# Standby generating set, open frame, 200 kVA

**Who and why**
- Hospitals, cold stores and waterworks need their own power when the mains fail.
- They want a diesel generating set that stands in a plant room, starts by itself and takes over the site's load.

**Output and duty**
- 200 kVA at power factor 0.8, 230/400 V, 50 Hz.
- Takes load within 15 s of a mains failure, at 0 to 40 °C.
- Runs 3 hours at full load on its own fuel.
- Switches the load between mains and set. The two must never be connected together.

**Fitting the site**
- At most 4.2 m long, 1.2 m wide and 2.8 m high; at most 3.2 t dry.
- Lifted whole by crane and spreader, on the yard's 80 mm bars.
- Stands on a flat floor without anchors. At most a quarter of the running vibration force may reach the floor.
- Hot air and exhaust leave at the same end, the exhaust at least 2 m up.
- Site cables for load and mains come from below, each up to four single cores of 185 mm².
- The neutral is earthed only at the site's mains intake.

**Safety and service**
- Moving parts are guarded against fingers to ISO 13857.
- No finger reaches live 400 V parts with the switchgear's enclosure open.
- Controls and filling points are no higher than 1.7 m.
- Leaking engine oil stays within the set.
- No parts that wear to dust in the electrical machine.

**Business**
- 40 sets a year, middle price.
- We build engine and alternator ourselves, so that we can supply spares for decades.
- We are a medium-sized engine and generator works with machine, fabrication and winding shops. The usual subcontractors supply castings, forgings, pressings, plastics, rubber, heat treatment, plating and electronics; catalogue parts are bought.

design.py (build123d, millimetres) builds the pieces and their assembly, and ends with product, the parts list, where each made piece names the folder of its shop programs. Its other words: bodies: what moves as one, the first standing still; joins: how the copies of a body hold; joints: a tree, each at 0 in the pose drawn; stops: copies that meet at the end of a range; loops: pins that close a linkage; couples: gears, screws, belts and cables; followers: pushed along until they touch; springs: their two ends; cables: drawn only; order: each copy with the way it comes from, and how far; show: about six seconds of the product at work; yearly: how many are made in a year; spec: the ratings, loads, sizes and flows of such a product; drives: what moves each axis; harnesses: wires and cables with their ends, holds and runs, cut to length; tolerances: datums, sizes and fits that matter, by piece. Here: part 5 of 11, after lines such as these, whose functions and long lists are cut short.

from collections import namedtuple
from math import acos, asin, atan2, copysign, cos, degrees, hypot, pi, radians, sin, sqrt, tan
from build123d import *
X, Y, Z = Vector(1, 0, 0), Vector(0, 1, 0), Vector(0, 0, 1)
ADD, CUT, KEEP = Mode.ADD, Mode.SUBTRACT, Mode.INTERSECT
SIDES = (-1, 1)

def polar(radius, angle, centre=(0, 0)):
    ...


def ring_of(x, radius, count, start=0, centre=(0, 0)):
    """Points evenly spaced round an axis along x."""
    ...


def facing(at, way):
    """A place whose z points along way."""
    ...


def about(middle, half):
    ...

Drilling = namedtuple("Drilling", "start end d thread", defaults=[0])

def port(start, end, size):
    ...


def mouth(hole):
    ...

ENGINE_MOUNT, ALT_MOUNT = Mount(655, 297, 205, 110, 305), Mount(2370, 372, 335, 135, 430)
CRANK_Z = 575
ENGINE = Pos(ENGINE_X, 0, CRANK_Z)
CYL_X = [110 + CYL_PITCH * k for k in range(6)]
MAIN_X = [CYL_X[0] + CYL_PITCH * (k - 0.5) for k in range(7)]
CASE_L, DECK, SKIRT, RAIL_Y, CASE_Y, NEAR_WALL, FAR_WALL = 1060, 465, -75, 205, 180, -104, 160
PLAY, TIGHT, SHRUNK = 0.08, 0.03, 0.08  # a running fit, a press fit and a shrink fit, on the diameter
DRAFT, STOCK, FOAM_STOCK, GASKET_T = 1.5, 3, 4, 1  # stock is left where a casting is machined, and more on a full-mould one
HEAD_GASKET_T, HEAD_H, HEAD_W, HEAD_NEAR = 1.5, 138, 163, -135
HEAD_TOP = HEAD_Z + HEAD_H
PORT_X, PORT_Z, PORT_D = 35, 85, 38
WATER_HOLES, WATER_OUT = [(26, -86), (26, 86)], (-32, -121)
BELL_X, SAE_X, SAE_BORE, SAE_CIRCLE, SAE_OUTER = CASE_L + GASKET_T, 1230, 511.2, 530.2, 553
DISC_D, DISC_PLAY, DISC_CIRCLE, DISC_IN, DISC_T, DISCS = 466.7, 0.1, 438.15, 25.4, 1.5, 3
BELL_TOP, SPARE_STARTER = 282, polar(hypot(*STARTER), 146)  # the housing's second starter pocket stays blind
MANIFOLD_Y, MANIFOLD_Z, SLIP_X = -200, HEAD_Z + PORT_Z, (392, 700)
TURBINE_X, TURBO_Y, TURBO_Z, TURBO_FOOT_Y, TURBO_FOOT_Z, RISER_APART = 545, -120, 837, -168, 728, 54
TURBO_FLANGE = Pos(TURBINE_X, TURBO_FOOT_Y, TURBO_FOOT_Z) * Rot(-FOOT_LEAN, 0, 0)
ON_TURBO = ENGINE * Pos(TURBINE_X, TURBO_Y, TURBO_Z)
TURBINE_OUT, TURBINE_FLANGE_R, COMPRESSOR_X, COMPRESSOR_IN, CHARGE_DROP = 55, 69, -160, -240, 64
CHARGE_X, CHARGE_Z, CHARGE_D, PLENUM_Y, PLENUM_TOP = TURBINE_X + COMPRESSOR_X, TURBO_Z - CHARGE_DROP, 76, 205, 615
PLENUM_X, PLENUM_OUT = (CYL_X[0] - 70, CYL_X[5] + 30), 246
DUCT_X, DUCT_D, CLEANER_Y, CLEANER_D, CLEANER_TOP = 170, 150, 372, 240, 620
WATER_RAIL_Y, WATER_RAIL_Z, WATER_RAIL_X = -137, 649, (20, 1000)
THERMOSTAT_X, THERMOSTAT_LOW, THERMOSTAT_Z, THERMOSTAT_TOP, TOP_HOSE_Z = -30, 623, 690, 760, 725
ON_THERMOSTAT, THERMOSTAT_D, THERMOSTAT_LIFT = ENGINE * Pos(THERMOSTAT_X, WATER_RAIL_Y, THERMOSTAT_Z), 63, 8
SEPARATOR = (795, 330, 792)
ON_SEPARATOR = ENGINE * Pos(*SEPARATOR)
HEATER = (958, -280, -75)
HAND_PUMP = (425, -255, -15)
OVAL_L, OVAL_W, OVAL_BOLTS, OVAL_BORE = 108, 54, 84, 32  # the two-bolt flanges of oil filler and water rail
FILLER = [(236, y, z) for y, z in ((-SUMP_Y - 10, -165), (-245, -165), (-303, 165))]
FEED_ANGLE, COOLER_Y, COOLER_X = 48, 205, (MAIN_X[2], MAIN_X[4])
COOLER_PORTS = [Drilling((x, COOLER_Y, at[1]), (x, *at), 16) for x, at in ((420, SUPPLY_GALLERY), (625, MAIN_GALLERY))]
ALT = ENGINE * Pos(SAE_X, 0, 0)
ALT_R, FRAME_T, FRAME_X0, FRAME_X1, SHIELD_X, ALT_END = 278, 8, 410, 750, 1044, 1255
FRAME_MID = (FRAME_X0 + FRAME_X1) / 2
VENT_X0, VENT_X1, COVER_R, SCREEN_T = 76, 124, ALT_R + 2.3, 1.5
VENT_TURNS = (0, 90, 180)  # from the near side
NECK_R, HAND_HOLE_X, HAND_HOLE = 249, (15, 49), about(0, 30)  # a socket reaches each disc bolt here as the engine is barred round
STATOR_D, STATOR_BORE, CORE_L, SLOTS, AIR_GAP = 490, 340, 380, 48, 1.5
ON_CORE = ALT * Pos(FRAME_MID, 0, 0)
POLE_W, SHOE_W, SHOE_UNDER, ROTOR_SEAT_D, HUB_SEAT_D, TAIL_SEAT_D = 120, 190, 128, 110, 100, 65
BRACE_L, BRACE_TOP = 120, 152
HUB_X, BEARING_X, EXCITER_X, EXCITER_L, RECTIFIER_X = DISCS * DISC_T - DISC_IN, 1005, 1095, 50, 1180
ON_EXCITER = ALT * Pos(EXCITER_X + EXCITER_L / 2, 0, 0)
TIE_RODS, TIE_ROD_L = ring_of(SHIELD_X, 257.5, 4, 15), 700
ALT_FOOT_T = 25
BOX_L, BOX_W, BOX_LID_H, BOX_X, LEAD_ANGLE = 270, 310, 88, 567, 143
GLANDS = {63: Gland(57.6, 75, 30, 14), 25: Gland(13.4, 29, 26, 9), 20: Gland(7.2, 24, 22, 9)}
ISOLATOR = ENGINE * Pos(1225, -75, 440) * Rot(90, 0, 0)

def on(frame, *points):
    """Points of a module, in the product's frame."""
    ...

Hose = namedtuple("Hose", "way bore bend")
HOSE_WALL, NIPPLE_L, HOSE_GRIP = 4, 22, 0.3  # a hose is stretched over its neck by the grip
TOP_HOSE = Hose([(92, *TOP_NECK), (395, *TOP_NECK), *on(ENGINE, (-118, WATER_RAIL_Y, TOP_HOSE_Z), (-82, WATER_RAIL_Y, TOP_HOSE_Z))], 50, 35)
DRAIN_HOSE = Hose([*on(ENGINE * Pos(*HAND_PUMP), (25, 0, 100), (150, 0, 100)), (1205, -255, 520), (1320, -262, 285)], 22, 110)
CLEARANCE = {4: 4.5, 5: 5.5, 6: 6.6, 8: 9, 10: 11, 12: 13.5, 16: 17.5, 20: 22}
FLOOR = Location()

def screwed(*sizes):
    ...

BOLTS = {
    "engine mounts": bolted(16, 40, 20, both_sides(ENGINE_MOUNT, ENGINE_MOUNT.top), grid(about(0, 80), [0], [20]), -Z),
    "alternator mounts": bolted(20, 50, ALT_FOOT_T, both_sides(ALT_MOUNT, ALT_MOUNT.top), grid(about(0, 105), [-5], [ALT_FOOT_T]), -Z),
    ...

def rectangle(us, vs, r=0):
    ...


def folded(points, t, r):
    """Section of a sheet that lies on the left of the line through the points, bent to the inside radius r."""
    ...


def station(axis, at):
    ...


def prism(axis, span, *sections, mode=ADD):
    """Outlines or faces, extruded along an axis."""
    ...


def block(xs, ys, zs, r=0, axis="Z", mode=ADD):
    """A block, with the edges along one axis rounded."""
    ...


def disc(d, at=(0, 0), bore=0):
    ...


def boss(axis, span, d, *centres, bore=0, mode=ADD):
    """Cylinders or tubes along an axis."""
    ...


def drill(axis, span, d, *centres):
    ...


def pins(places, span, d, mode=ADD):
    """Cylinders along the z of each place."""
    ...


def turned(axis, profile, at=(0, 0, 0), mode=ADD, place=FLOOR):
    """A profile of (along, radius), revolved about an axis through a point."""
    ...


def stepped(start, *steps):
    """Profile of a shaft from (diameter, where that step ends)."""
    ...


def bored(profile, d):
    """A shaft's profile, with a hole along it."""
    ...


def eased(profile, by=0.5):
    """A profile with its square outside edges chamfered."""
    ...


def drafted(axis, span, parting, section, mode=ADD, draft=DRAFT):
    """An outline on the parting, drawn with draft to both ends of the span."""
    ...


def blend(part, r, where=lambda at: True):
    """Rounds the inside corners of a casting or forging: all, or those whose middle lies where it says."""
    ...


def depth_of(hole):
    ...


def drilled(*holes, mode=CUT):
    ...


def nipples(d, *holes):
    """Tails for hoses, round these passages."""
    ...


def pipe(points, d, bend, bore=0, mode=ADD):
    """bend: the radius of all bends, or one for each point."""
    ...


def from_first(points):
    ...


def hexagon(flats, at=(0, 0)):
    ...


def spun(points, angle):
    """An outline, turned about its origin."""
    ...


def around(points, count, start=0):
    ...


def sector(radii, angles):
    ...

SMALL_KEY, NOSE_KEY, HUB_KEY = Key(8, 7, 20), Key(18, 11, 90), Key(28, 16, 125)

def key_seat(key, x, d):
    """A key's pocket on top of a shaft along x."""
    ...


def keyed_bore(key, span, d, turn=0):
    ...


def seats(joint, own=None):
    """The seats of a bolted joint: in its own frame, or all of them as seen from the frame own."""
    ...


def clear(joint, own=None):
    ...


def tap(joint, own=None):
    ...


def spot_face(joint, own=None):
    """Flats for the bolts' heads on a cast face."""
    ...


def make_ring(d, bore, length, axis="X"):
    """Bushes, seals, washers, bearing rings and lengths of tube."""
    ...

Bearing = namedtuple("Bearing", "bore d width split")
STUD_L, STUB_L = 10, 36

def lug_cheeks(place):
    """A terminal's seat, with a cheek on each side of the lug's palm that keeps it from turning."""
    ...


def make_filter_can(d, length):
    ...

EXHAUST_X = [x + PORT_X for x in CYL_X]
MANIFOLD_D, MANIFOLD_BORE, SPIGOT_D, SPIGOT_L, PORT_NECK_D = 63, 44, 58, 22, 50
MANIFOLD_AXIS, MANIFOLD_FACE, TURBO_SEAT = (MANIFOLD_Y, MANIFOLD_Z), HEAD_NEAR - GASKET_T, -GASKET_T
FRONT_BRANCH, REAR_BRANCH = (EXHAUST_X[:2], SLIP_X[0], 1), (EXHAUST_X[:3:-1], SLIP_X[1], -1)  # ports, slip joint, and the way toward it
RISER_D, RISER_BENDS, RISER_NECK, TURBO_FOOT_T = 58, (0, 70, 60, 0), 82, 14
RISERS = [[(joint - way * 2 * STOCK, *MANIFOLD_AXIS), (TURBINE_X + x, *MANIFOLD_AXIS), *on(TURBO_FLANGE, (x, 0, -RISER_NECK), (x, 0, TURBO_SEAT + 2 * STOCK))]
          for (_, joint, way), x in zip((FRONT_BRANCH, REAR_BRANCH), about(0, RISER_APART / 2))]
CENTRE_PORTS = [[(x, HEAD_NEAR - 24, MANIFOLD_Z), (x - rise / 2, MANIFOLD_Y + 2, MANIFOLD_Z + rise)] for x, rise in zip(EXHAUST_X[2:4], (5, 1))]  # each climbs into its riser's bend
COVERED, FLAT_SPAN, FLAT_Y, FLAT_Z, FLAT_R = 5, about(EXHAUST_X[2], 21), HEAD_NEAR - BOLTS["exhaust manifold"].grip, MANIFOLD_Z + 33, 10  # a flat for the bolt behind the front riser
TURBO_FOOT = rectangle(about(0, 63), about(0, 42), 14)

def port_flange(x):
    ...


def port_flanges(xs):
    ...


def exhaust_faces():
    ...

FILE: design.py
def make_port_gasket():
    with BuildPart() as p:
        prism("Y", (MANIFOLD_FACE, HEAD_NEAR), port_flange(EXHAUST_X[0]))
        drill("Y", (MANIFOLD_FACE, HEAD_NEAR), PORT_D + 2, (EXHAUST_X[0], MANIFOLD_Z))
        clear("exhaust manifold", ENGINE)
    return p.part


def branch_casting(xs, joint, way):
    blind, end = xs[0] - way * 36, joint + way * (SPIGOT_L + STOCK)
    with BuildPart() as p:
        turned("X", [(blind - way, 0), (blind, MANIFOLD_D / 2, 10), (end, MANIFOLD_D / 2), (end + way, 0)], (0, *MANIFOLD_AXIS))
        port_flanges(xs)
        boss("Y", (MANIFOLD_Y, HEAD_NEAR - 10), PORT_NECK_D, *[(x, MANIFOLD_Z) for x in xs])
    return p.part


def branch_core(xs, joint, way):
    blind, end = xs[0] - way * 28, joint + way * (SPIGOT_L + 2 * STOCK)
    with BuildPart() as p:
        turned("X", [(blind, 0), (blind, MANIFOLD_BORE / 2 + 2, 5), (end, MANIFOLD_BORE / 2 + 2), (end, 0)], (0, *MANIFOLD_AXIS))
        boss("Y", (MANIFOLD_Y, HEAD_NEAR + 2 * STOCK), PORT_D, *[(x, MANIFOLD_Z) for x in xs])
    return p.part


def make_manifold_end(xs, joint, way):
    root, end, r = joint - way * 2, joint + way * SPIGOT_L, SPIGOT_D / 2 - PLAY
    with BuildPart() as p:
        add(branch_casting(xs, joint, way))
        add(branch_core(xs, joint, way), mode=CUT)
        turned("X", [(root, r), (root, 33), (end + way * 10, 33), (end + way * 10, 0), (end, 0), (end, r)], (0, *MANIFOLD_AXIS), CUT)
        exhaust_faces()
    return p.part


def centre_casting():
    with BuildPart() as foot:
        prism("Z", (TURBO_SEAT - TURBO_FOOT_T, TURBO_SEAT + STOCK), TURBO_FOOT)
    with BuildPart() as p:
        add(TURBO_FLANGE * foot.part)
        for (_, knee, neck, top), (_, joint, way) in zip(RISERS, (FRONT_BRANCH, REAR_BRANCH)):
            end = joint - way * STOCK
            pipe([(joint, *MANIFOLD_AXIS), knee, neck, top - (top - neck).normalized() * TURBO_FOOT_T], RISER_D, RISER_BENDS)
            turned("X", [(end - way, 0), (end, 36), (joint + way * 30, 36, 4), (joint + way * 38, RISER_D / 2 - 2), (joint + way * 38, 0)], (0, *MANIFOLD_AXIS))
        port_flanges(EXHAUST_X[2:4])
        for knee, end in CENTRE_PORTS:
            pipe([(knee[0], HEAD_NEAR - 10, MANIFOLD_Z), knee, end], PORT_NECK_D, 40)
    return p.part


def centre_core():
    with BuildPart() as p:
        for riser in RISERS:
            pipe(riser, MANIFOLD_BORE, RISER_BENDS)
        for knee, end in CENTRE_PORTS:
            pipe([(knee[0], HEAD_NEAR + 2 * STOCK, MANIFOLD_Z), knee, end], PORT_D, 40)
    return p.part


def make_centre_manifold():
    with BuildPart() as p:
        add(centre_casting())
        add(centre_core(), mode=CUT)
        block(SLIP_X, about(MANIFOLD_Y, 100), (DECK, TURBO_Z), mode=KEEP)
        pins([TURBO_FLANGE], (TURBO_SEAT, 2 * STOCK), 3 * RISER_APART, CUT)
        for joint in SLIP_X:
            drill("X", about(joint, SPIGOT_L + 2), SPIGOT_D, MANIFOLD_AXIS)
        exhaust_faces()
        block(FLAT_SPAN, (FLAT_Y - 2 * FLAT_R, FLAT_Y), (FLAT_Z, FLAT_Z + 30), mode=CUT)
        drill("X", FLAT_SPAN, 2 * FLAT_R, (FLAT_Y - FLAT_R, FLAT_Z))
        tap("turbocharger", ENGINE)
    return p.part


def make_turbo_gasket():
    with BuildPart() as p:
        prism("Z", (TURBO_SEAT, 0), TURBO_FOOT)
        drill("Z", (TURBO_SEAT, 0), MANIFOLD_BORE + 1, *[(x, 0) for x in about(0, RISER_APART / 2)])
        clear("turbocharger")
    return p.part


TURBO_OIL_IN, TURBO_OIL_OUT = (Drilling((-84, 0, z), (-84, 0, 0), d) for z, d in ((54, 6), (-54, 14)))


def make_turbine_housing():
    flange = ON_TURBO.inverse() * ENGINE * TURBO_FLANGE
    with BuildPart() as foot:
        prism("Z", (0, 10), TURBO_FOOT)
        prism("Y", about(0, 22), [(-54, 10), (54, 10), (27, 45), (27, 70), (-27, 70), (-27, 45)])
    with BuildPart() as throat:
        prism("Y", about(0, 17), [(-48, 0), (48, 0), (48, 10), (21, 43), (21, 65), (-21, 65), (-21, 43), (-48, 10)])
    with BuildPart() as p:
        turned("X", [(-122, 0), (-122, 62), (-112, 62), (-108, 42, 4), (-60, 42, 4), (-56, 66), (-42, 66), (-42, 56), (-34, 56), (-34, 88, 28), (34, 88, 28), (34, 54), (TURBINE_OUT - 14, 54),
                     (TURBINE_OUT - 14, TURBINE_FLANGE_R), (TURBINE_OUT, TURBINE_FLANGE_R), (TURBINE_OUT, 0)])
        add(flange * foot.part)
        prism("X", (-55, -43), *[rectangle(about(s * 12, 6), (60, 79), 3) for s in SIDES])  # the V-band's lock
        boss("Y", (-34, 20), 6, (-49, 73))
        prism("Y", (-25, -18), hexagon(10, (-49, 73)))
        nipples(24, TURBO_OIL_IN, TURBO_OIL_OUT)
        drill("X", about(TURBO_OIL_IN.start[0], 12), 30)  # between its two bushes
        add(flange * throat.part, mode=CUT)
        turned("X", [(-26, 0), (-26, 80, 22), (26, 80, 22), (26, 41), (TURBINE_OUT, 41), (TURBINE_OUT, 0)], mode=CUT)
        drill("X", (-122, 0), 14)
        clear("turbocharger", ON_TURBO)
        tap("exhaust elbow")
    return p.part


COMPRESSOR_NECK_D = 110


def make_compressor_housing():
    x, r, outlet = COMPRESSOR_X, COMPRESSOR_NECK_D / 2, (COMPRESSOR_X, -CHARGE_DROP)
    with BuildPart() as p:
        turned("X", [(COMPRESSOR_IN, 0), (COMPRESSOR_IN, r), (x - 36, r, 4), (x - 36, 104, 38), (x + 14, 104), (x + 14, 111, 3), (x + 28, 111, 3), (x + 28, 70), (-122, 62), (-122, 0)])
        boss("Y", (0, 20 - TURBO_Y), CHARGE_D, outlet)
        prism("X", (x + 28, x + 34), *[hexagon(12, at[1:]) for at in ring_of(0, 98, 8, 10)])
        prism("X", (x + 9, x + 29), *around(rectangle((92, 116), about(0, 11), 3), 8, 10))  # clamp plates
        turned("X", [(COMPRESSOR_IN, 0), (COMPRESSOR_IN, r - 5), (x - 30, 44), (x - 30, 97, 32), (x + 20, 97, 5), (x + 20, 0)], mode=CUT)
        drill("Y", (0, 20 - TURBO_Y), CHARGE_D - 14, outlet)
        drill("X", (x, -122), 14)
    return p.part


def make_turbo_rotor():
    back = COMPRESSOR_X + 19.8
    with BuildPart() as p:
        turned("X", [(back - 45, 0), (back - 45, 9), (back - 4, 16, 20), (back - 2, 42), (back, 42), (back, 7 - PLAY / 2), (-25.8, 7 - PLAY / 2), (-25.8, 39), (-23, 39), (-20, 16, 15), (20, 9), (20, 0)])
        for span in ((back - 36, back - 1), (-25, 14)):
            prism("X", span, *around(rectangle((6, 38), about(0, 0.8)), 9))
    return p.part


PLENUM_FACE, PLENUM_FOOT = FAR_WALL + GASKET_T, MANIFOLD_Z - 66
INLET_PORTS, CHARGE_BORE = [(x, MANIFOLD_Z) for x in CYL_X], CHARGE_D - 12


def plenum_casting(stock=0):
    face, top, floor = PLENUM_FACE - stock, PLENUM_TOP + stock, MANIFOLD_Z - 32
    with BuildPart() as p:
        prism("X", PLENUM_X, [(face, PLENUM_FOOT), (FAR_WALL + 12, PLENUM_FOOT, 3), (FAR_WALL + 12, floor, 5), (PLENUM_OUT, floor, 25), (PLENUM_OUT, top), (face, top)])
        block((PLENUM_X[0] + 8, PLENUM_X[1] - 8), (FAR_WALL + 10, PLENUM_OUT - 8), (floor + 8, PLENUM_TOP - 17), 17, "X", CUT)
        pins(seats("plenum", ENGINE), (FAR_WALL + 5 - PLENUM_OUT, -5), 22)
        pins(seats("plenum saddle"), (-24, -5), 16)
        drill("Y", (face, PLENUM_Y), PORT_D, *INLET_PORTS)
        drill("Z", (MANIFOLD_Z + 15, top), CHARGE_BORE, (CHARGE_X, PLENUM_Y))
    return p.part


def make_inlet_manifold():
    with BuildPart() as p:
        add(plenum_casting())
        for joint in ("inlet manifold", "plenum"):
            clear(joint, ENGINE)
        for joint in ("charge pipe", "separator", "plenum saddle"):
            tap(joint)
    return p.part


def make_inlet_gasket():
    span = (FAR_WALL, PLENUM_FACE)
    with BuildPart() as p:
        block(PLENUM_X, span, (PLENUM_FOOT, HEAD_TOP), 6, "Y")
        drill("Y", span, PORT_D + 2, *INLET_PORTS)
        for joint in ("inlet manifold", "plenum"):
            clear(joint, ENGINE)
    return p.part


CHARGE_FACE, CHARGE_FLANGE = PLENUM_TOP + GASKET_T, rectangle(about(CHARGE_X, 68), about(PLENUM_Y, 41), 30)
CHARGE_WAY = [(CHARGE_X, 40, CHARGE_Z), (CHARGE_X, PLENUM_Y, CHARGE_Z), (CHARGE_X, PLENUM_Y, CHARGE_FACE)]


def charge_casting():
    with BuildPart() as p:
        drafted("X", about(CHARGE_X, 69), CHARGE_X, rectangle(about(PLENUM_Y, 40.9), (CHARGE_FACE - STOCK - 1, PLENUM_TOP + 13)))
        prism("Z", about(PLENUM_TOP, 20), CHARGE_FLANGE, mode=KEEP)
        pipe(CHARGE_WAY, CHARGE_D, 60)
        turned("Y", [(-1, 0), (0, CHARGE_D / 2), (0, 0)], CHARGE_WAY[0])
    return p.part


def charge_core():
    with BuildPart() as p:
        pipe([Vector(CHARGE_WAY[0]) - Y * 2, CHARGE_WAY[1], Vector(CHARGE_WAY[2]) - Z * 2 * STOCK], CHARGE_BORE, 60)
    return p.part


def make_charge_pipe():
    with BuildPart() as p:
        add(charge_casting())
        add(charge_core(), mode=CUT)
        drill("Z", (MANIFOLD_Z, CHARGE_FACE), 200, (CHARGE_X, PLENUM_Y))
        clear("charge pipe")
        spot_face("charge pipe")
    return p.part


def make_charge_gasket():
    with BuildPart() as p:
        prism("Z", (PLENUM_TOP, CHARGE_FACE), CHARGE_FLANGE)
        drill("Z", (PLENUM_TOP, CHARGE_FACE), CHARGE_BORE + 1, (CHARGE_X, PLENUM_Y))
        clear("charge pipe")
    return p.part


DUCT_WAY = [(DUCT_X + 112, TURBO_Y, TURBO_Z - 6), (DUCT_X, TURBO_Y, TURBO_Z - 6), (DUCT_X, CLEANER_Y, TURBO_Z - 50), (DUCT_X, CLEANER_Y, CLEANER_TOP + 34)]
DUCT_PORT = port(*[(x, 135, z) for x, z in (polar(DUCT_D / 2 + out, 205, (DUCT_X - DUCT_WAY[0][0], -12)) for out in (7, -14))], 16)  # for a restriction indicator
DUCT_BOSS_D = 30
CLEANER_SLEEVE = Hose(on(ENGINE, (DUCT_X, CLEANER_Y, CLEANER_TOP + 4), (DUCT_X, CLEANER_Y, CLEANER_TOP + 60)), DUCT_D, 0)
ON_REDUCER = ENGINE * Pos(DUCT_WAY[0][0] - 26, TURBO_Y, DUCT_WAY[0][2])


def duct_casting(stock=0):
    with BuildPart() as p:
        pipe(from_first(DUCT_WAY), DUCT_D, 84, DUCT_D - 12)
        pins([mouth(DUCT_PORT)], (-11, stock), DUCT_BOSS_D)
    return p.part


def make_air_duct():
    with BuildPart() as p:
        add(duct_casting())
        drilled(DUCT_PORT)
    return p.part


def make_duct_reducer():
    neck, rise = TURBINE_X + COMPRESSOR_IN - DUCT_WAY[0][0] + 26, (0, TURBO_Z - DUCT_WAY[0][2])
    with BuildPart() as p:
        for wall, mode in ((2 * HOSE_WALL, ADD), (-2 * HOSE_GRIP, CUT)):
            wide, narrow = disc(DUCT_D + wall), disc(COMPRESSOR_NECK_D + wall, rise)
            loft([station("X", x) * section for x, section in ((0, wide), (30 + wall / 2, wide), (neck + 6 + wall / 2, narrow), (neck + 28, narrow))], ruled=True, mode=mode)
    return p.part


ON_CLEANER = ENGINE * Pos(DUCT_X, CLEANER_Y, CLEANER_TOP)


CLEANER_PORT = Drilling((CLEANER_D / 2 + 20, 0, -50), (CLEANER_D / 2 - 10, 0, -50), 16)  # from the breather


def make_air_cleaner():
    r, wall = CLEANER_D / 2, FAR_WALL - CLEANER_Y
    with BuildPart() as p:
        turned("Z", [(-400, 0), (-400, r, 15), (0, r, 15), (0, DUCT_D / 2), (30, DUCT_D / 2), (30, 0)])
        for seat in seats("air cleaner", ON_CLEANER)[:2]:
            span = about(seat.position.Z, 15)
            boss("Z", span, CLEANER_D + 6)
            prism("Z", span, [(-157, wall), (202, wall), (202, wall + 6), (80, wall + 6), (60, -80), (-60, -80), (-80, wall + 6), (-157, wall + 6)])
        turned("Z", [(-397, 0), (-397, r - 3, 12), (-3, r - 3, 12), (-3, DUCT_D / 2 - 3), (30, DUCT_D / 2 - 3), (30, 0)], mode=CUT)
        prism("Z", (-400, -397), *[sector((55, 100), about(a, 22)) for a in range(0, 360, 60)], mode=CUT)
        nipples(19, CLEANER_PORT)
        clear("air cleaner", ON_CLEANER)
    return p.part


SEPARATOR_IN, SEPARATOR_OUT = Drilling((250, 0, -8), (200, 0, -8), 14), Drilling((-235, 0, -32), (10, 0, -32), 18)
SEPARATOR_DRAIN, STANDPIPE = Drilling((22, 0, -90), (22, 0, -50), 12), [(0, 0, -32), (30, 0, -32), (30, 0, 40)]  # the oil leaves by the floor, the gas from under the roof


def make_breather_separator():
    y, z = PLENUM_Y - SEPARATOR[1], PLENUM_TOP - SEPARATOR[2]
    with BuildPart() as p:
        turned("X", [(0, 0), (0, 55, 8), (215, 55, 8), (215, 0)])
        drilled(SEPARATOR_IN._replace(d=19), SEPARATOR_OUT._replace(d=40), SEPARATOR_DRAIN._replace(d=19), mode=ADD)
        prism("X", about(105, 55), folded([(y - 18, z), (0, z), (0, -45)], 5, 8))
        turned("X", [(2, 0), (2, 53, 6), (213, 53, 6), (213, 0)], mode=CUT)
        drilled(SEPARATOR_IN, SEPARATOR_OUT, SEPARATOR_DRAIN)
        pipe(STANDPIPE, SEPARATOR_OUT.d + 3, 16, SEPARATOR_OUT.d)
        clear("separator", ON_SEPARATOR)
    return p.part


RAIL_FLANGE = rectangle(about(WATER_RAIL_Y, 54), about(WATER_RAIL_Z + 4, 32), 14)
RAIL_SEAL, RAIL_INLETS = (18, 2), [(x + WATER_OUT[0], WATER_OUT[1]) for x in CYL_X]
RAIL_HOLES = [Drilling((*at, HEAD_TOP), (*at, WATER_RAIL_Z - 6), 16) for at in RAIL_INLETS]
RAIL_SEATS = [Drilling((*at, HEAD_TOP), (*at, HEAD_TOP + 0.8 * RAIL_SEAL[1]), RAIL_SEAL[0] + 2 * RAIL_SEAL[1]) for at in RAIL_INLETS]
COOLANT_PORT = port((CYL_X[4] + 60, WATER_RAIL_Y - 34, WATER_RAIL_Z), (CYL_X[4] + 60, WATER_RAIL_Y - 12, WATER_RAIL_Z), 14)


def water_rail_casting(stock=0):
    x0, x1 = WATER_RAIL_X
    with BuildPart() as p:
        block(WATER_RAIL_X, about(WATER_RAIL_Y, 29), about(WATER_RAIL_Z, 25), 12, "X")
        prism("X", (x0 - stock, x0 + 10), RAIL_FLANGE)
        boss("Z", (HEAD_TOP - stock, WATER_RAIL_Z), 25, *RAIL_INLETS)
        prism("Y", (WATER_RAIL_Y - 36, WATER_RAIL_Y - 28), hexagon(17, (CYL_X[2] - 35, WATER_RAIL_Z)))
        pins([mouth(COOLANT_PORT)], (-8, 0), 24)
        pins(seats("rail saddle"), (-10, -2), 16)
        block((x0 - stock, x1 - 8), about(WATER_RAIL_Y, 21), about(WATER_RAIL_Z, 17), 6, "X", CUT)
        pins(seats("water rail", ENGINE), (-BOLTS["water rail"].grip - stock, stock), 22)
    return p.part


def make_water_rail():
    with BuildPart() as p:
        add(water_rail_casting())
        drilled(*RAIL_HOLES, *RAIL_SEATS, COOLANT_PORT)
        clear("water rail", ENGINE)
        clear("thermostat housing")
        tap("rail saddle")
    return p.part


THERMOSTAT_FACE, THERMOSTAT_BORE, FILTER_PAD_Y = WATER_RAIL_X[0] - GASKET_T, 56, WATER_RAIL_Y - 55
THERMOSTAT_AXIS = (THERMOSTAT_X, WATER_RAIL_Y, 0)
BYPASS_PORT = port(*on(Pos(THERMOSTAT_AXIS), (0, 0, THERMOSTAT_LOW), (0, 0, THERMOSTAT_LOW + 18)), 22)
THERMOSTAT_SEAT = Drilling(*on(Pos(THERMOSTAT_AXIS), (0, 0, THERMOSTAT_Z), (0, 0, THERMOSTAT_Z - 2)), THERMOSTAT_D + 0.2)
THERMOSTAT_EAR = polar(THERMOSTAT_D / 2, 60)  # keeps the bleed hole toward the outlet
EAR_SEAT = Drilling(*on(Pos(THERMOSTAT_AXIS), (*THERMOSTAT_EAR, THERMOSTAT_Z), (*THERMOSTAT_EAR, THERMOSTAT_Z - 2)), 8)


def thermostat_casting():
    (x, y, _), low, top = THERMOSTAT_AXIS, THERMOSTAT_LOW - STOCK, THERMOSTAT_Z + STOCK
    with BuildPart() as p:
        turned("Z", [(low - 2.5, 0), (low, 36), (THERMOSTAT_Z - 17, 36, 4), (THERMOSTAT_Z - 15, 50, 2), (top, 50), (top + 4, 0)], THERMOSTAT_AXIS)
        boss("X", (x, THERMOSTAT_FACE - 10), 46, (y, WATER_RAIL_Z))
        drafted("Y", about(y, 54), y, rectangle((THERMOSTAT_FACE - 22, THERMOSTAT_FACE + STOCK + 1), about(WATER_RAIL_Z + 3, 29), 2))
        drafted("Y", (FILTER_PAD_Y - STOCK, y), y, rectangle((x - 27.5, x + 35), about(662, 14), 6))
    return p.part


def thermostat_core():
    floor, top = THERMOSTAT_LOW + STUD_L, THERMOSTAT_Z + 2 * STOCK
    with BuildPart() as p:
        turned("Z", [(floor, 0), (floor, THERMOSTAT_BORE / 2, 5), (top, THERMOSTAT_BORE / 2), (top, 0)], THERMOSTAT_AXIS)
        boss("X", (THERMOSTAT_X, THERMOSTAT_FACE + 2 * STOCK), 30, (WATER_RAIL_Y, WATER_RAIL_Z))
    return p.part


def make_thermostat_housing():
    with BuildPart() as p:
        add(thermostat_casting())
        add(thermostat_core(), mode=CUT)
        block((THERMOSTAT_X - 60, THERMOSTAT_FACE), (FILTER_PAD_Y, 0), (THERMOSTAT_LOW, THERMOSTAT_Z), mode=KEEP)
        drilled(BYPASS_PORT, THERMOSTAT_SEAT, EAR_SEAT)
        for joint in ("thermostat housing", "thermostat cover", "filter head"):
            tap(joint, ENGINE)
    return p.part


OUTLET_END = THERMOSTAT_X - 72


def outlet_casting():
    low, top = THERMOSTAT_Z + GASKET_T - STOCK, THERMOSTAT_TOP + STOCK
    with BuildPart() as p:
        turned("Z", [(low - 6, 0), (low, 50), (THERMOSTAT_Z + 8, 50), (THERMOSTAT_Z + 9.8, 36), (top - 2, 35, 18), (top, 0)], THERMOSTAT_AXIS)
        turned("X", [(OUTLET_END - 1, 0), (OUTLET_END, TOP_HOSE.bore / 2, 2), (THERMOSTAT_X, TOP_HOSE.bore / 2), (THERMOSTAT_X, 0)], (0, WATER_RAIL_Y, TOP_HOSE_Z))
        blend(p.part, 2.5, lambda at: at.Z < THERMOSTAT_Z + 12)
        drafted("Y", about(WATER_RAIL_Y, 15), WATER_RAIL_Y, rectangle((THERMOSTAT_X - 47, THERMOSTAT_X), (THERMOSTAT_Z + 4, TOP_HOSE_Z - 12)))  # web under the neck
    return p.part


def outlet_core():
    low, roof = THERMOSTAT_Z - 2 * STOCK, THERMOSTAT_TOP - 23
    with BuildPart() as p:
        turned("Z", [(low, 0), (low, THERMOSTAT_BORE / 2), (roof, THERMOSTAT_BORE / 2, 10), (roof, 0)], THERMOSTAT_AXIS)
        boss("X", (OUTLET_END - 2, THERMOSTAT_X - 14), 38, (WATER_RAIL_Y, TOP_HOSE_Z))
    return p.part


def make_thermostat_cover():
    with BuildPart() as p:
        add(outlet_casting())
        add(outlet_core(), mode=CUT)
        boss("Z", (THERMOSTAT_Z + GASKET_T, THERMOSTAT_TOP), 200, THERMOSTAT_AXIS[:2], mode=KEEP)
        clear("thermostat cover", ENGINE)
        spot_face("thermostat cover", ENGINE)
        tap("stay", ENGINE)
    return p.part


def make_thermostat():
    """The flange with its seat, the bridge that the pin pushes on, and the stirrup that guides the wax capsule."""
    with BuildPart() as p:
        boss("Z", (-2, 0), THERMOSTAT_D, bore=38)
        boss("Z", (-2, 0), EAR_SEAT.d - 0.2, THERMOSTAT_EAR)
        drill("Z", (-2, 0), 2, (-24.5, 0))
        prism("X", about(0, 5), folded([(22, -1), (22, 22), (-22, 22), (-22, -1)], 1.5, 5))
        prism("X", about(0, 9), folded([(-25, -1), (-25, -28), (25, -28), (25, -1)], 1.5, 3))
        drill("Z", (-30, -25), 14)
        boss("Z", (-16, 21), 4)
    return p.part


def make_thermostat_valve():
    with BuildPart() as p:
        turned("Z", stepped(-34, (14 - PLAY, THERMOSTAT_LIFT - 26.5), (20, -3.5), (42, -2), (12, 6)))
        drill("Z", (-17, 6), 4 + PLAY)
    return p.part


def make_thermostat_gasket():
    with BuildPart() as p:
        boss("Z", (0, GASKET_T), 100, bore=THERMOSTAT_BORE)
        clear("thermostat cover")
    return p.part


COOLER_NECKS = [(x, COOLER_Y + 100) for x in (COOLER_X[0] + 50, COOLER_X[1] - 50)]
OIL_FILTERS = [(x, COOLER_Y + 85) for x in about(MAIN_X[3], 62)]


def make_oil_cooler():
    (x0, _, z0), (x1, _, z1) = (hole.start for hole in COOLER_PORTS)
    y, (bore, cord), can = COOLER_Y + 35, RAIL_SEAL, make_filter_can(108, 210)
    with BuildPart() as p:
        block((COOLER_X[0] - 15, COOLER_X[1] + 15), (COOLER_Y, COOLER_Y + 12), (2, z1 + 26), 12, "Y")
        block((COOLER_X[0] + 25, COOLER_X[1] - 25), (COOLER_Y + 6, COOLER_Y + 140), (18, 112), 24, "X")
        block(about(x1, 24), (COOLER_Y + 6, y + 22), (90, z1 + 22), 14, "X")
        boss("Z", (10, 45), 108, *OIL_FILTERS)
        add([Pos(*at, 10) * can for at in OIL_FILTERS])
        boss("Z", (100, 142), 19, *COOLER_NECKS)
        pipe([(x0, COOLER_Y, z0), (x0, y, z0), (x1, y, z0), (x1, y, z1), (x1, COOLER_Y, z1)], COOLER_PORTS[0].d, 14, mode=CUT)  # oil
        pipe([(*COOLER_NECKS[0], 142), (*COOLER_NECKS[0], 80), (*COOLER_NECKS[1], 80), (*COOLER_NECKS[1], 142)], 15, 14, mode=CUT)  # coolant
        boss("Y", (COOLER_Y, COOLER_Y + 0.8 * cord), bore + 2.7 * cord, (x0, z0), (x1, z1), bore=bore, mode=CUT)
        clear("oil cooler")
    return p.part


FILLER_TOP = facing(FILLER[-1], Vector(FILLER[-1]) - Vector(FILLER[-2]))
FILLER_FLANGE, FILLER_BORE = rectangle(about(FILLER[0][0], OVAL_L / 2), about(FILLER[0][2], OVAL_W / 2), 24), 30
FILLER_PORT = port(*on(FILLER_TOP, (0, 0, 0), (0, 0, -20)), 36)
FILLER_WAY = [Vector(FILLER[0]) + Y * STOCK, FILLER[1], *on(FILLER_TOP, (0, 0, STOCK))]


def filler_casting():
    x, y, z = FILLER[0]
    with BuildPart() as p:
        drafted("X", about(x, OVAL_L / 2 + 1), x, rectangle((y - 11, y + STOCK), about(z, 26.9)))
        prism("Y", about(y, 20), FILLER_FLANGE, mode=KEEP)
        pipe(FILLER, 42, 45)
        turned("Z", [(-52, 0), (-52, 20), (-49, 25), (-33, 25), (-30, 23), (STOCK - 1, 23), (STOCK, 0)], place=FILLER_TOP)
    return p.part


def make_oil_filler():
    x, y, z = FILLER[0]
    with BuildPart() as p:
        add(filler_casting())
        pipe(FILLER_WAY, FILLER_BORE, 45, mode=CUT)
        block(about(x, 60), (y, 0), about(z, 40), mode=CUT)
        pins([FILLER_TOP], (0, 2 * STOCK), 50, CUT)
        drilled(FILLER_PORT)
        clear("oil filler")
        spot_face("oil filler")
    return p.part


OVAL_JOINTS = [ENGINE * Plane(FILLER[0], X, Y).location, ENGINE * Plane((THERMOSTAT_FACE, WATER_RAIL_Y, WATER_RAIL_Z), Y, X).location]


def make_oval_gasket():
    with BuildPart() as p:
        block(about(0, OVAL_L / 2), about(0, OVAL_W / 2), (0, GASKET_T), 24)
        drill("Z", (0, GASKET_T), OVAL_BORE)
        drill("Z", (0, GASKET_T), CLEARANCE[8], *[(x, 0) for x in about(0, OVAL_BOLTS / 2)])
    return p.part


def make_oil_cap():
    r = FILLER_PORT.thread / 2
    with BuildPart() as p:
        turned("Z", [(-STUD_L, 0), (-STUD_L, r), (0, r), (0, 33), (-12, 33), (-12, 36), (22, 36, 22), (22, 0)])
        drill("Z", (-12, 22), 24, *[polar(46, 45 * k) for k in range(8)])  # finger grips
    return p.part


ON_HAND_PUMP = ENGINE * Pos(*HAND_PUMP)
LEVER_LEAN, LEVER_L, LEVER_SWING = 125, 135, 100


HAND_PUMP_IN = Drilling((0, 0, -165), (0, 0, 108), 14)


def make_drain_pump():
    wall = -CASE_Y - HAND_PUMP[1]
    with BuildPart() as p:
        turned("Y", [(-52, 0), (-52, 16), (-34, 20, 4), (-30, 55, 3), (-20, 55), (-20, 46), (30, 46, 8), (30, 25), (wall, 25), (wall, 0)])
        prism("Y", (-37, -28), *[hexagon(10, at[1:]) for at in ring_of(0, 45, 6)])
        block(about(0, 82), (wall - 10, wall), about(0, 26), 16, "Y")
        turned("Z", stepped(-165, (22, -140), (34, -120), (26, -70), (36, 72), (26, 86), (36, 116)))
        boss("X", (0, 50), DRAIN_HOSE.bore, (0, 100))
        drill("Y", (-52, 10), 14)
        drill("Y", (-14, 4), 76)
        drilled(HAND_PUMP_IN)
        drill("X", (0, 50), 12, (0, 100))
        clear("hand pump", ON_HAND_PUMP)
    return p.part


def make_drain_pump_lever():
    knee, tip = polar(70, LEVER_LEAN), polar(LEVER_L, LEVER_LEAN)
    with BuildPart() as p:
        turned("Y", stepped(-70, (28, -52.2), (14 - PLAY, 10)))
        pipe([(0, -61, 0), (knee[0], -61, knee[1]), (tip[0], -45, tip[1])], 12, 30)
        with Locations((tip[0], -45, tip[1])):
            Sphere(19)
    return p.part


def make_coolant_heater():
    wall = -CASE_Y - HEATER[1]
    with BuildPart() as p:
        turned("Z", [(-50, 0), (-50, 48, 14), (48, 48, 14), (52, 34), (275, 34, 8), (280, 22), (315, 18, 10), (315, 0)])
        boss("X", (-85, 0), 22, (0, 0))
        boss("X", (-64, 0), 22, (0, 215))
        block(about(0, 10), (25, wall), about(115, 14))
        block(about(0, 70), (wall - 6, wall), about(115, 16), 8, "Y")
        drill("Z", (-40, 262), 58)
        drill("X", (-85, 0), 16, (0, 0), (0, 215))
        clear("heater", ENGINE * Pos(*HEATER))
    return p.part


def make_switch_bracket():
    with BuildPart() as p:
        prism("X", (1098, 1255), folded([(-75, 500), (-75, BELL_TOP), (-25, BELL_TOP)], 4, 4))
        prism("Y", (-80, -20), [(1200, BELL_TOP - 1), (1256, BELL_TOP - 1), (1256, 412), (1160, 412, 8), (1160, 320, 8), (1200, 320)], [(1160, 468, 8), (1256, 468), (1256, 501), (1160, 501)], mode=CUT)
        pins([ENGINE.inverse() * ISOLATOR], (-5, 1), 22.5, CUT)
        clear("switch bracket")
        clear("junction box")
    return p.part


JUNCTION = ENGINE * Pos(1130, -97, 440)
JUNCTION_GLANDS, JUNCTION_ROW_Z, JUNCTION_SCREWS = [JUNCTION * facing((x, 0, -61), -Z) for x in about(0, 17)], 14, [(x, z) for x in about(0, 31) for z in about(0, 53)]
BOLTS["junction lid"] = screwed(4, 8, 2, JUNCTION, [(x, -25, z) for x, z in JUNCTION_SCREWS], Y)


def make_junction_box():
    glands = [JUNCTION.inverse() * gland for gland in JUNCTION_GLANDS]
    with BuildPart() as p:
        block(about(0, 39), (-23, 22), about(0, 61), 8, "Y")
        block(about(0, 36), (-23, 10), about(0, 58), 5, "Y", CUT)
        boss("Y", (-23, 10), 12, *JUNCTION_SCREWS)
        block(about(0, 33), (-20, 10), (JUNCTION_ROW_Z, 42))  # terminals
        pins(glands, (0, 18), 24)
        pins(glands, (-4, 18), GLANDS[25].bore, CUT)
        tap("junction box", JUNCTION)
        tap("junction lid")
    return p.part


def make_junction_lid():
    with BuildPart() as p:
        block(about(0, 40), (-35, -23), about(0, 62.5), 8, "Y")
        block(about(0, 24), (-32, -23), about(0, 58), 5, "Y", CUT)
        drill("Y", (-35, -25), 8, *JUNCTION_SCREWS)
        clear("junction lid")
    return p.part


ISOLATOR_BACK, ISOLATOR_STUDS = -44, about(0, 15)
ISOLATOR_LUGS = [Plane((x, 0, ISOLATOR_BACK), (x, -40, 0), -Z).location for x in ISOLATOR_STUDS]


def make_battery_isolator():
    with BuildPart() as p:
        turned("Z", stepped(ISOLATOR_BACK, (56, -4), (22, 16)))
        boss("Z", (ISOLATOR_BACK - 16, ISOLATOR_BACK), 10, *[(x, 0) for x in ISOLATOR_STUDS])  # stud M10
        for place in ISOLATOR_LUGS:
            lug_cheeks(place)
        drill("Z", (-10, 16), 10)
    return p.part


# ---- Alternator
FRAME_BORE, HOUSING_BORE = 2 * (ALT_R - FRAME_T), 2 * ALT_R - 26
REGISTER_D, REGISTER_L = FRAME_BORE + 2, 10  # turned in both ends of the frame; they centre the housings
REGISTERS = [about(x, REGISTER_L) for x in (FRAME_X0, FRAME_X1)]
ROD_SPOTS = [p[1:] for p in TIE_RODS]
ROTOR_BEARING = Bearing(70, 150, 35, 95.6)  # 6314
HUB_KEY_X, HUB_END, FAN_HUB_END = 52, 56, 125
PILOT_D = 90  # the shaft's end centres in the discs
END_FLOAT = 0.5  # each side of the bearing: the crankshaft locates the rotor
LUG_X = (FRAME_X0 - 70, FRAME_X0 - 26)


def make_coupling_disc(stock=0):
    with BuildPart() as p:
        boss("X", (0, DISC_T), DISC_D - DISC_PLAY + 2 * stock, bore=PILOT_D - 2 * stock)  # SAE disc 14
        for joint in ("coupling hub", "coupling discs"):
            drill("X", (0, DISC_T), CLEARANCE[BOLTS[joint].d], *[(seat.position.Y, seat.position.Z) for seat in seats(joint)])
    return p.part


def make_disc_clamp_ring():
    with BuildPart() as p:
        boss("X", (-DISC_IN - 8, -DISC_IN), 190, bore=PILOT_D + 1)
        clear("coupling hub")
    return p.part


def make_coupling_hub():
    with BuildPart() as p:
        turned("X", eased(bored(stepped(HUB_X, (190, HUB_X + 30), (132, HUB_END)), HUB_SEAT_D), 1))
        keyed_bore(HUB_KEY, (HUB_X, HUB_END), HUB_SEAT_D)
        tap("coupling hub")
    return p.part


SHAFT_END, JOURNAL_SEAT_D, RECTIFIER_SEAT_D, HOUSING_SEAT_D = RECTIFIER_X + 14, 70.02, 50, 150
ROTOR_PROFILE = eased(stepped(-DISC_IN - 6, (PILOT_D - TIGHT, HUB_X + 1), (HUB_SEAT_D + SHRUNK, FAN_HUB_END), (120, FRAME_MID - CORE_L / 2), (ROTOR_SEAT_D + SHRUNK, FRAME_MID + CORE_L / 2), (84, BEARING_X), (JOURNAL_SEAT_D, BEARING_X + 35),
                              (69, EXCITER_X), (TAIL_SEAT_D + SHRUNK, EXCITER_X + EXCITER_L), (60, RECTIFIER_X), (RECTIFIER_SEAT_D + SHRUNK, SHAFT_END)), 1)
LEAD_WAY = [Drilling((SHAFT_END, 0, 0), (915, 0, 0), 22), Drilling((860, 45, 45), (930, 0, 0), 20)]  # for the field's leads, under the bearing


def make_rotor_shaft():
    with BuildPart() as p:
        turned("X", ROTOR_PROFILE)
        key_seat(HUB_KEY, HUB_KEY_X, HUB_SEAT_D)
        drilled(*LEAD_WAY)
        turned("X", [(-6.6, 0), (0, LEAD_WAY[0].d / 2), (0, 0)], LEAD_WAY[0].end, CUT)  # the drill's point
    return p.part


def fan_casting(stock=0):
    bore = HUB_SEAT_D / 2 - stock
    with BuildPart() as p:
        turned("X", [(HUB_END - stock, bore), (HUB_END - stock, 74), (66, 74, 4), (66, 222), (74, 222), (74, 72, 12), (FAN_HUB_END + stock, 72), (FAN_HUB_END + stock, bore)])
        prism("X", (74, BAFFLE_X[0] - 4), *around(rectangle((135, 221), about(0, 3.5)), 13))
    return p.part


def make_alternator_fan():
    with BuildPart() as p:
        add(fan_casting())
        keyed_bore(HUB_KEY, (HUB_END, FAN_HUB_END), HUB_SEAT_D)
    return p.part


DAMPER_D, DAMPER_PLATE_T = 8, 4
DAMPER_BARS = [polar(158, 90 * k + a) for k in range(4) for a in (-22, 0, 22)]
COIL_SIDE, COIL_FOOT, COIL_STEP = POLE_W / 2 + 29, POLE_W / 2 + 31, 9


def poles(span, body, r, bore):
    """Four poles with their shoes, on a hub."""
    half = [(0, body / 2), (SHOE_UNDER, body / 2), (SHOE_UNDER, SHOE_W / 2), (r + 1, SHOE_W / 2)]
    prism("X", span, *around([(u, -v) for u, v in half] + half[::-1], 4), [p for corner in around([(88, 79), (79, 88)], 4) for p in corner])
    boss("X", span, 2 * r, bore=bore, mode=KEEP)
    drill("X", span, DAMPER_D + 0.2, *DAMPER_BARS)


def make_pole_wheel():
    with BuildPart() as p:
        add(pole_stack())
        tap("coil braces", ON_CORE)
    return p.part


def pole_stack(bore=ROTOR_SEAT_D):
    with BuildPart() as p:
        poles(about(0, CORE_L / 2), POLE_W, STATOR_BORE / 2 - AIR_GAP, bore)
    return p.part

def make_damper_plate():
    with BuildPart() as p:
        poles((0, DAMPER_PLATE_T), POLE_W - 10, STATOR_BORE / 2 - 2 * AIR_GAP, 124)
    return p.part


def make_damper_bar():
    return make_ring(DAMPER_D, 0, CORE_L + 4 * DAMPER_PLATE_T)


def make_coil_brace():
    """A vee between two field coils, which holds their sides against the spin."""
    apex = COIL_SIDE * sqrt(2)
    with BuildPart() as p:
        prism("X", about(0, BRACE_L / 2), [(s * (z - apex), z) for s, z in ((-1, BRACE_TOP - 18), (1, BRACE_TOP - 18), (1, BRACE_TOP), (-1, BRACE_TOP))])
        clear("coil braces")
    return p.part


def make_field_coil():
    build, span = COIL_SIDE - POLE_W / 2, (COIL_FOOT, SHOE_UNDER)
    with BuildPart() as p:
        block(about(0, CORE_L / 2 + build + 5), about(0, COIL_SIDE), span, build + 5)
        chamfer(p.edges().group_by(Axis.Z)[0], COIL_STEP)
        block(about(0, CORE_L / 2 + 5), about(0, POLE_W / 2), span, 5, mode=CUT)
    return p.part


SLOT_MOUTH = (STATOR_BORE / 2 + 1.5, STATOR_BORE / 2 + 4.5)
SLOT = rectangle((SLOT_MOUTH[1], SLOT_MOUTH[1] + 34), about(0, 5.5))  # half closed; its liner and closer of aramid paper belong to the winding


def make_stator_core():
    half = [(STATOR_BORE / 2 - 1, 1.75), (SLOT_MOUTH[0], 1.75), (SLOT_MOUTH[0], SLOT[2][1]), SLOT[2][:2]]
    with BuildPart() as p:
        boss("X", about(0, CORE_L / 2), STATOR_D, bore=STATOR_BORE)
        prism("X", about(0, CORE_L / 2), *around([(u, -v) for u, v in half] + half[::-1], SLOTS), mode=CUT)
    return p.part


def make_stator_winding():
    out = CORE_L / 2 + 14
    with BuildPart() as p:
        for side in SIDES:
            turned("X", [(side * out, SLOT[0][0] + 0.5), (side * out, 214), (side * (out + 58), 222, 18), (side * (out + 58), SLOT[0][0] + 3, 18)])
        prism("X", about(0, out + 2), *around(SLOT, SLOTS))
    return p.part


def lead_window(place=FLOOR):
    """The opening for the stator's leads, with square edges as rolled."""
    with BuildPart(mode=Mode.PRIVATE) as window:
        prism("X", about(BOX_X + 10, 55), sector((ALT_R - 20, ALT_R + 20), about(LEAD_ANGLE, 17)))
    add(place * window.part, mode=CUT)


def frame_shell():
    with BuildPart() as p:
        boss("X", (FRAME_X0, FRAME_X1), 2 * ALT_R, bore=FRAME_BORE)
        lead_window()
        tap("terminal box")
    return p.part


def make_stator_frame():
    with BuildPart() as p:
        add(frame_shell())
        for span in REGISTERS:
            drill("X", span, REGISTER_D)
    return p.part


CORE_BAR_W = 20
CORE_BAR_BACK = sqrt(FRAME_BORE**2 - CORE_BAR_W**2) / 2


def make_core_bar():
    span = about(0, (FRAME_X1 - FRAME_X0) / 2 - 15)
    with BuildPart() as p:
        block(span, (CORE_BAR_BACK - 30, CORE_BAR_BACK), about(0, CORE_BAR_W / 2))
        drill("X", span, STATOR_D)
    return p.part


def make_lifting_lug():
    with BuildPart() as p:
        prism("X", about(0, 7.5), [(-55, ALT_R - 20), (55, ALT_R - 20), (28, ALT_R + 62, 30), (-28, ALT_R + 62, 30)])
        drill("X", about(0, 7.5), 32, (0, ALT_R + 30))
        drill("X", about(0, 7.5), 2 * ALT_R)
    return p.part


def make_alternator_foot():
    with BuildPart() as p:
        block(about(0, ALT_MOUNT.length / 2 - 2), (3 - ALT_MOUNT.width / 2, ALT_MOUNT.y - 256), (0, ALT_FOOT_T), 4)
        clear("alternator mounts")
    return p.part


def make_foot_gusset():
    sole = ALT_MOUNT.top + ALT_FOOT_T - CRANK_Z
    with BuildPart() as p:
        prism("X", about(0, 6), [(-428, sole), (-230, sole), (-230, 45), (-284, 45), (-428, sole + 10)])
        drill("X", about(0, 6), 2 * ALT_R)
    return p.part


FRAME_SPIGOT, SAE_SPIGOT = REGISTER_D / 2 - 0.05, SAE_BORE / 2 - 0.05
VENTS = [about(180 + turn + a, 18) for turn in VENT_TURNS for a in about(0, 20)]  # 0.039 m2 of slots pass 0.5 m3/s at 240 Pa
BAFFLE_X, BAFFLE_R = (126, 134), 174  # the fan's shroud; the pole wheel passes through it


def drive_end_profile(s=0):
    """s: the stock on the spigots and flanges."""
    bore = HOUSING_BORE / 2
    return [(-5 - s, 238), (-5 - s, SAE_SPIGOT - 1 + s), (-4 - s, SAE_SPIGOT + s), (-s, SAE_SPIGOT + s), (-s, SAE_OUTER / 2), (14 + s, SAE_OUTER / 2), (14 + s, NECK_R), (54, NECK_R, 4), (66, ALT_R, 4),  # SAE adaptor 1
            (FRAME_X0 - 2 + s, ALT_R), (FRAME_X0 + s, ALT_R - 2), (FRAME_X0 + s, FRAME_SPIGOT + s), (FRAME_X0 + 7 + s, FRAME_SPIGOT + s), (FRAME_X0 + 8 + s, FRAME_SPIGOT - 1 + s), (FRAME_X0 + 8 + s, bore),
            (FRAME_X0 - 20, bore), (FRAME_X0 - 30, bore + 4), (BAFFLE_X[1], bore + 4), (BAFFLE_X[1], BAFFLE_R), (BAFFLE_X[0], BAFFLE_R), (BAFFLE_X[0], bore + 4), (73, bore + 4), (60, 238)]


def drive_end_casting(stock=0):
    with BuildPart() as p:
        turned("X", drive_end_profile(stock))
        prism("X", LUG_X, *around(rectangle((240, ALT_R - 5), about(0, 18), 6), 4, 15))  # lugs for the tie rods
        prism("X", (VENT_X0, VENT_X1), *[sector((HOUSING_BORE / 2 - 5, ALT_R + 5), angles) for angles in VENTS], mode=CUT)
        prism("X", HAND_HOLE_X, sector((NECK_R - 15, NECK_R + SCREEN_T), HAND_HOLE), mode=CUT)
    return p.part


def make_drive_end_housing():
    with BuildPart() as p:
        add(drive_end_casting())
        drill("X", LUG_X, 12, *ROD_SPOTS)
        clear("adaptor")
        tap("vent screens", ALT)
        tap("barrel saddles")
        tap("hand hole")
    return p.part


def make_vent_screen():
    with BuildPart() as p:
        prism("X", (VENT_X0 - 6, VENT_X1 + 6), sector((ALT_R, ALT_R + SCREEN_T), about(180, 44)))
        prism("X", (VENT_X0, VENT_X1), *[spun(rectangle(about(ALT_R, 5), about(0, 4)), a + 2.1 * k) for a in about(180, 20) for k in range(-8, 9)], mode=CUT)
        clear("vent screens")
    return p.part


def make_hand_hole_cover():
    with BuildPart() as p:
        prism("X", HAND_HOLE_X, sector((NECK_R, NECK_R + SCREEN_T), about(0, HAND_HOLE[1] + 7)))
        clear("hand hole")
    return p.part


GREASE_LIP_R = 35  # closes the outer grease chamber to 0.5 round the shaft, as the cap does the inner one
# The nipple is sunk in the rim, under a hole in the end cover on the far side; a drilling in a rib leads to the bearing
GREASE_X, GREASE_ANGLE, NIPPLE_R = BEARING_X + 41, 30, ALT_R - 12
GREASE_WELL, GREASE_THREAD, GREASE_WAY = (Drilling(*[(GREASE_X, *polar(r, GREASE_ANGLE)) for r in span], d) for span, d in (((ALT_R + 4, NIPPLE_R), 20), ((NIPPLE_R, NIPPLE_R - 10), 6), ((NIPPLE_R, 55), 4)))


def make_grease_nipple():  # DIN 71412 A
    with BuildPart() as p:
        turned("Z", [(-5, 0), (-5, 3), (4, 3), (6, 2.2), (8, 3.25), (10, 2), (10, 0)])
        prism("Z", (0, 3), hexagon(7))
    return p.part


def rear_profile(s=0):
    """s: the stock on the spigot, the hub and the bearing's seat."""
    bore, lip, hub, seat = HOUSING_BORE / 2, BEARING_X + 35 + END_FLOAT - s, BEARING_X + 47 + s, HOUSING_SEAT_D / 2 - s
    return [(FRAME_X1 - 8 - s, bore), (FRAME_X1 - 8 - s, FRAME_SPIGOT - 1 + s), (FRAME_X1 - 7 - s, FRAME_SPIGOT + s), (FRAME_X1 - s, FRAME_SPIGOT + s), (FRAME_X1 - s, ALT_R - 2), (FRAME_X1 + 2 - s, ALT_R),
            (SHIELD_X, ALT_R), (SHIELD_X, 96), (hub, 96), (hub, GREASE_LIP_R - s), (hub - 6 - 2 * s, GREASE_LIP_R - s), (hub - 6 - 2 * s, 66 - s), (lip, 66 - s), (lip, seat),
            (BEARING_X - 7 - s, seat), (BEARING_X - 8 - s, seat + 1), (BEARING_X - 8 - s, 96),
            (SHIELD_X - 18, 96, 8), (SHIELD_X - 18, bore + 4, 4), (FRAME_X1 + 30, bore + 4), (FRAME_X1 + 20, bore)]


def rear_casting(stock=0):
    with BuildPart() as p:
        turned("X", rear_profile(stock))
        pins(seats("exciter"), (SHIELD_X - EXCITER_X - EXCITER_L, stock - EXCITER_L), 22)
        prism("X", (SHIELD_X, GREASE_X + 5), spun(rectangle((94, NIPPLE_R - 10), about(0, 7)), GREASE_ANGLE))
        pins([mouth(GREASE_WAY)], (-20, stock), 18)
        prism("X", (SHIELD_X - 20, SHIELD_X), *[sector((172, 238), about(a, 22)) for a in range(0, 360, 60)], mode=CUT)  # air inlets
    return p.part


def make_rear_housing():
    with BuildPart() as p:
        add(rear_casting())
        drill("X", (SHIELD_X - 22, SHIELD_X), CLEARANCE[12], *ROD_SPOTS)
        drilled(GREASE_WELL, GREASE_THREAD, GREASE_WAY)
        turned("Z", [(0, 0), (0, GREASE_WAY.d / 2), (-1.2, 0)], (0, 0, -depth_of(GREASE_WAY)), CUT, mouth(GREASE_WAY))  # the drill's point
        clear("bearing cap")
        tap("exciter")
        tap("end cover")
    return p.part


def make_bearing_cap():
    back, face, end = BEARING_X - 24, BEARING_X - 8, BEARING_X - END_FLOAT
    with BuildPart() as p:  # hollow for grease
        turned("X", eased([(back, 42.5), (back, 95), (face, 95), (face, 75 - PLAY / 2), (end, 75 - PLAY / 2), (end, 66), (back + 8, 66), (back + 8, 42.5)]))
        tap("bearing cap")
    return p.part


def make_tie_rod():
    with BuildPart() as p:
        boss("Z", (-TIE_ROD_L, 0), 12)
    return p.part


EXCITER_BORE, EXCITER_POLES, EXCITER_SLOTS = 202, 8, 24
EXCITER_SLOT = rectangle((74, 96), about(0, 4))


def make_exciter_field_core():
    span = about(0, EXCITER_L / 2)
    with BuildPart() as p:
        boss("X", span, 324, bore=276)
        prism("X", span, *around([(95, -28), (107, -28), (107, -16), (140, -16), (140, 16), (107, 16), (107, 28), (95, 28)], EXCITER_POLES))
        drill("X", span, EXCITER_BORE)
        clear("exciter", ON_EXCITER)
    return p.part


def make_exciter_field_coil():
    with BuildPart() as p:
        block(about(0, EXCITER_L / 2 + 17), about(0, 30), (107, 132), 17)
        block(about(0, EXCITER_L / 2 + 3), about(0, 16), (107, 132), 3, mode=CUT)
    return p.part


def make_exciter_armature(bore=TAIL_SEAT_D):
    with BuildPart() as p:
        boss("X", about(0, EXCITER_L / 2), EXCITER_BORE - 2, bore=bore)
        prism("X", about(0, EXCITER_L / 2), *around([*EXCITER_SLOT[:2], (96, -1.25), (101, -1.25), (101, 1.25), (96, 1.25), *EXCITER_SLOT[2:]], EXCITER_SLOTS), mode=CUT)
    return p.part
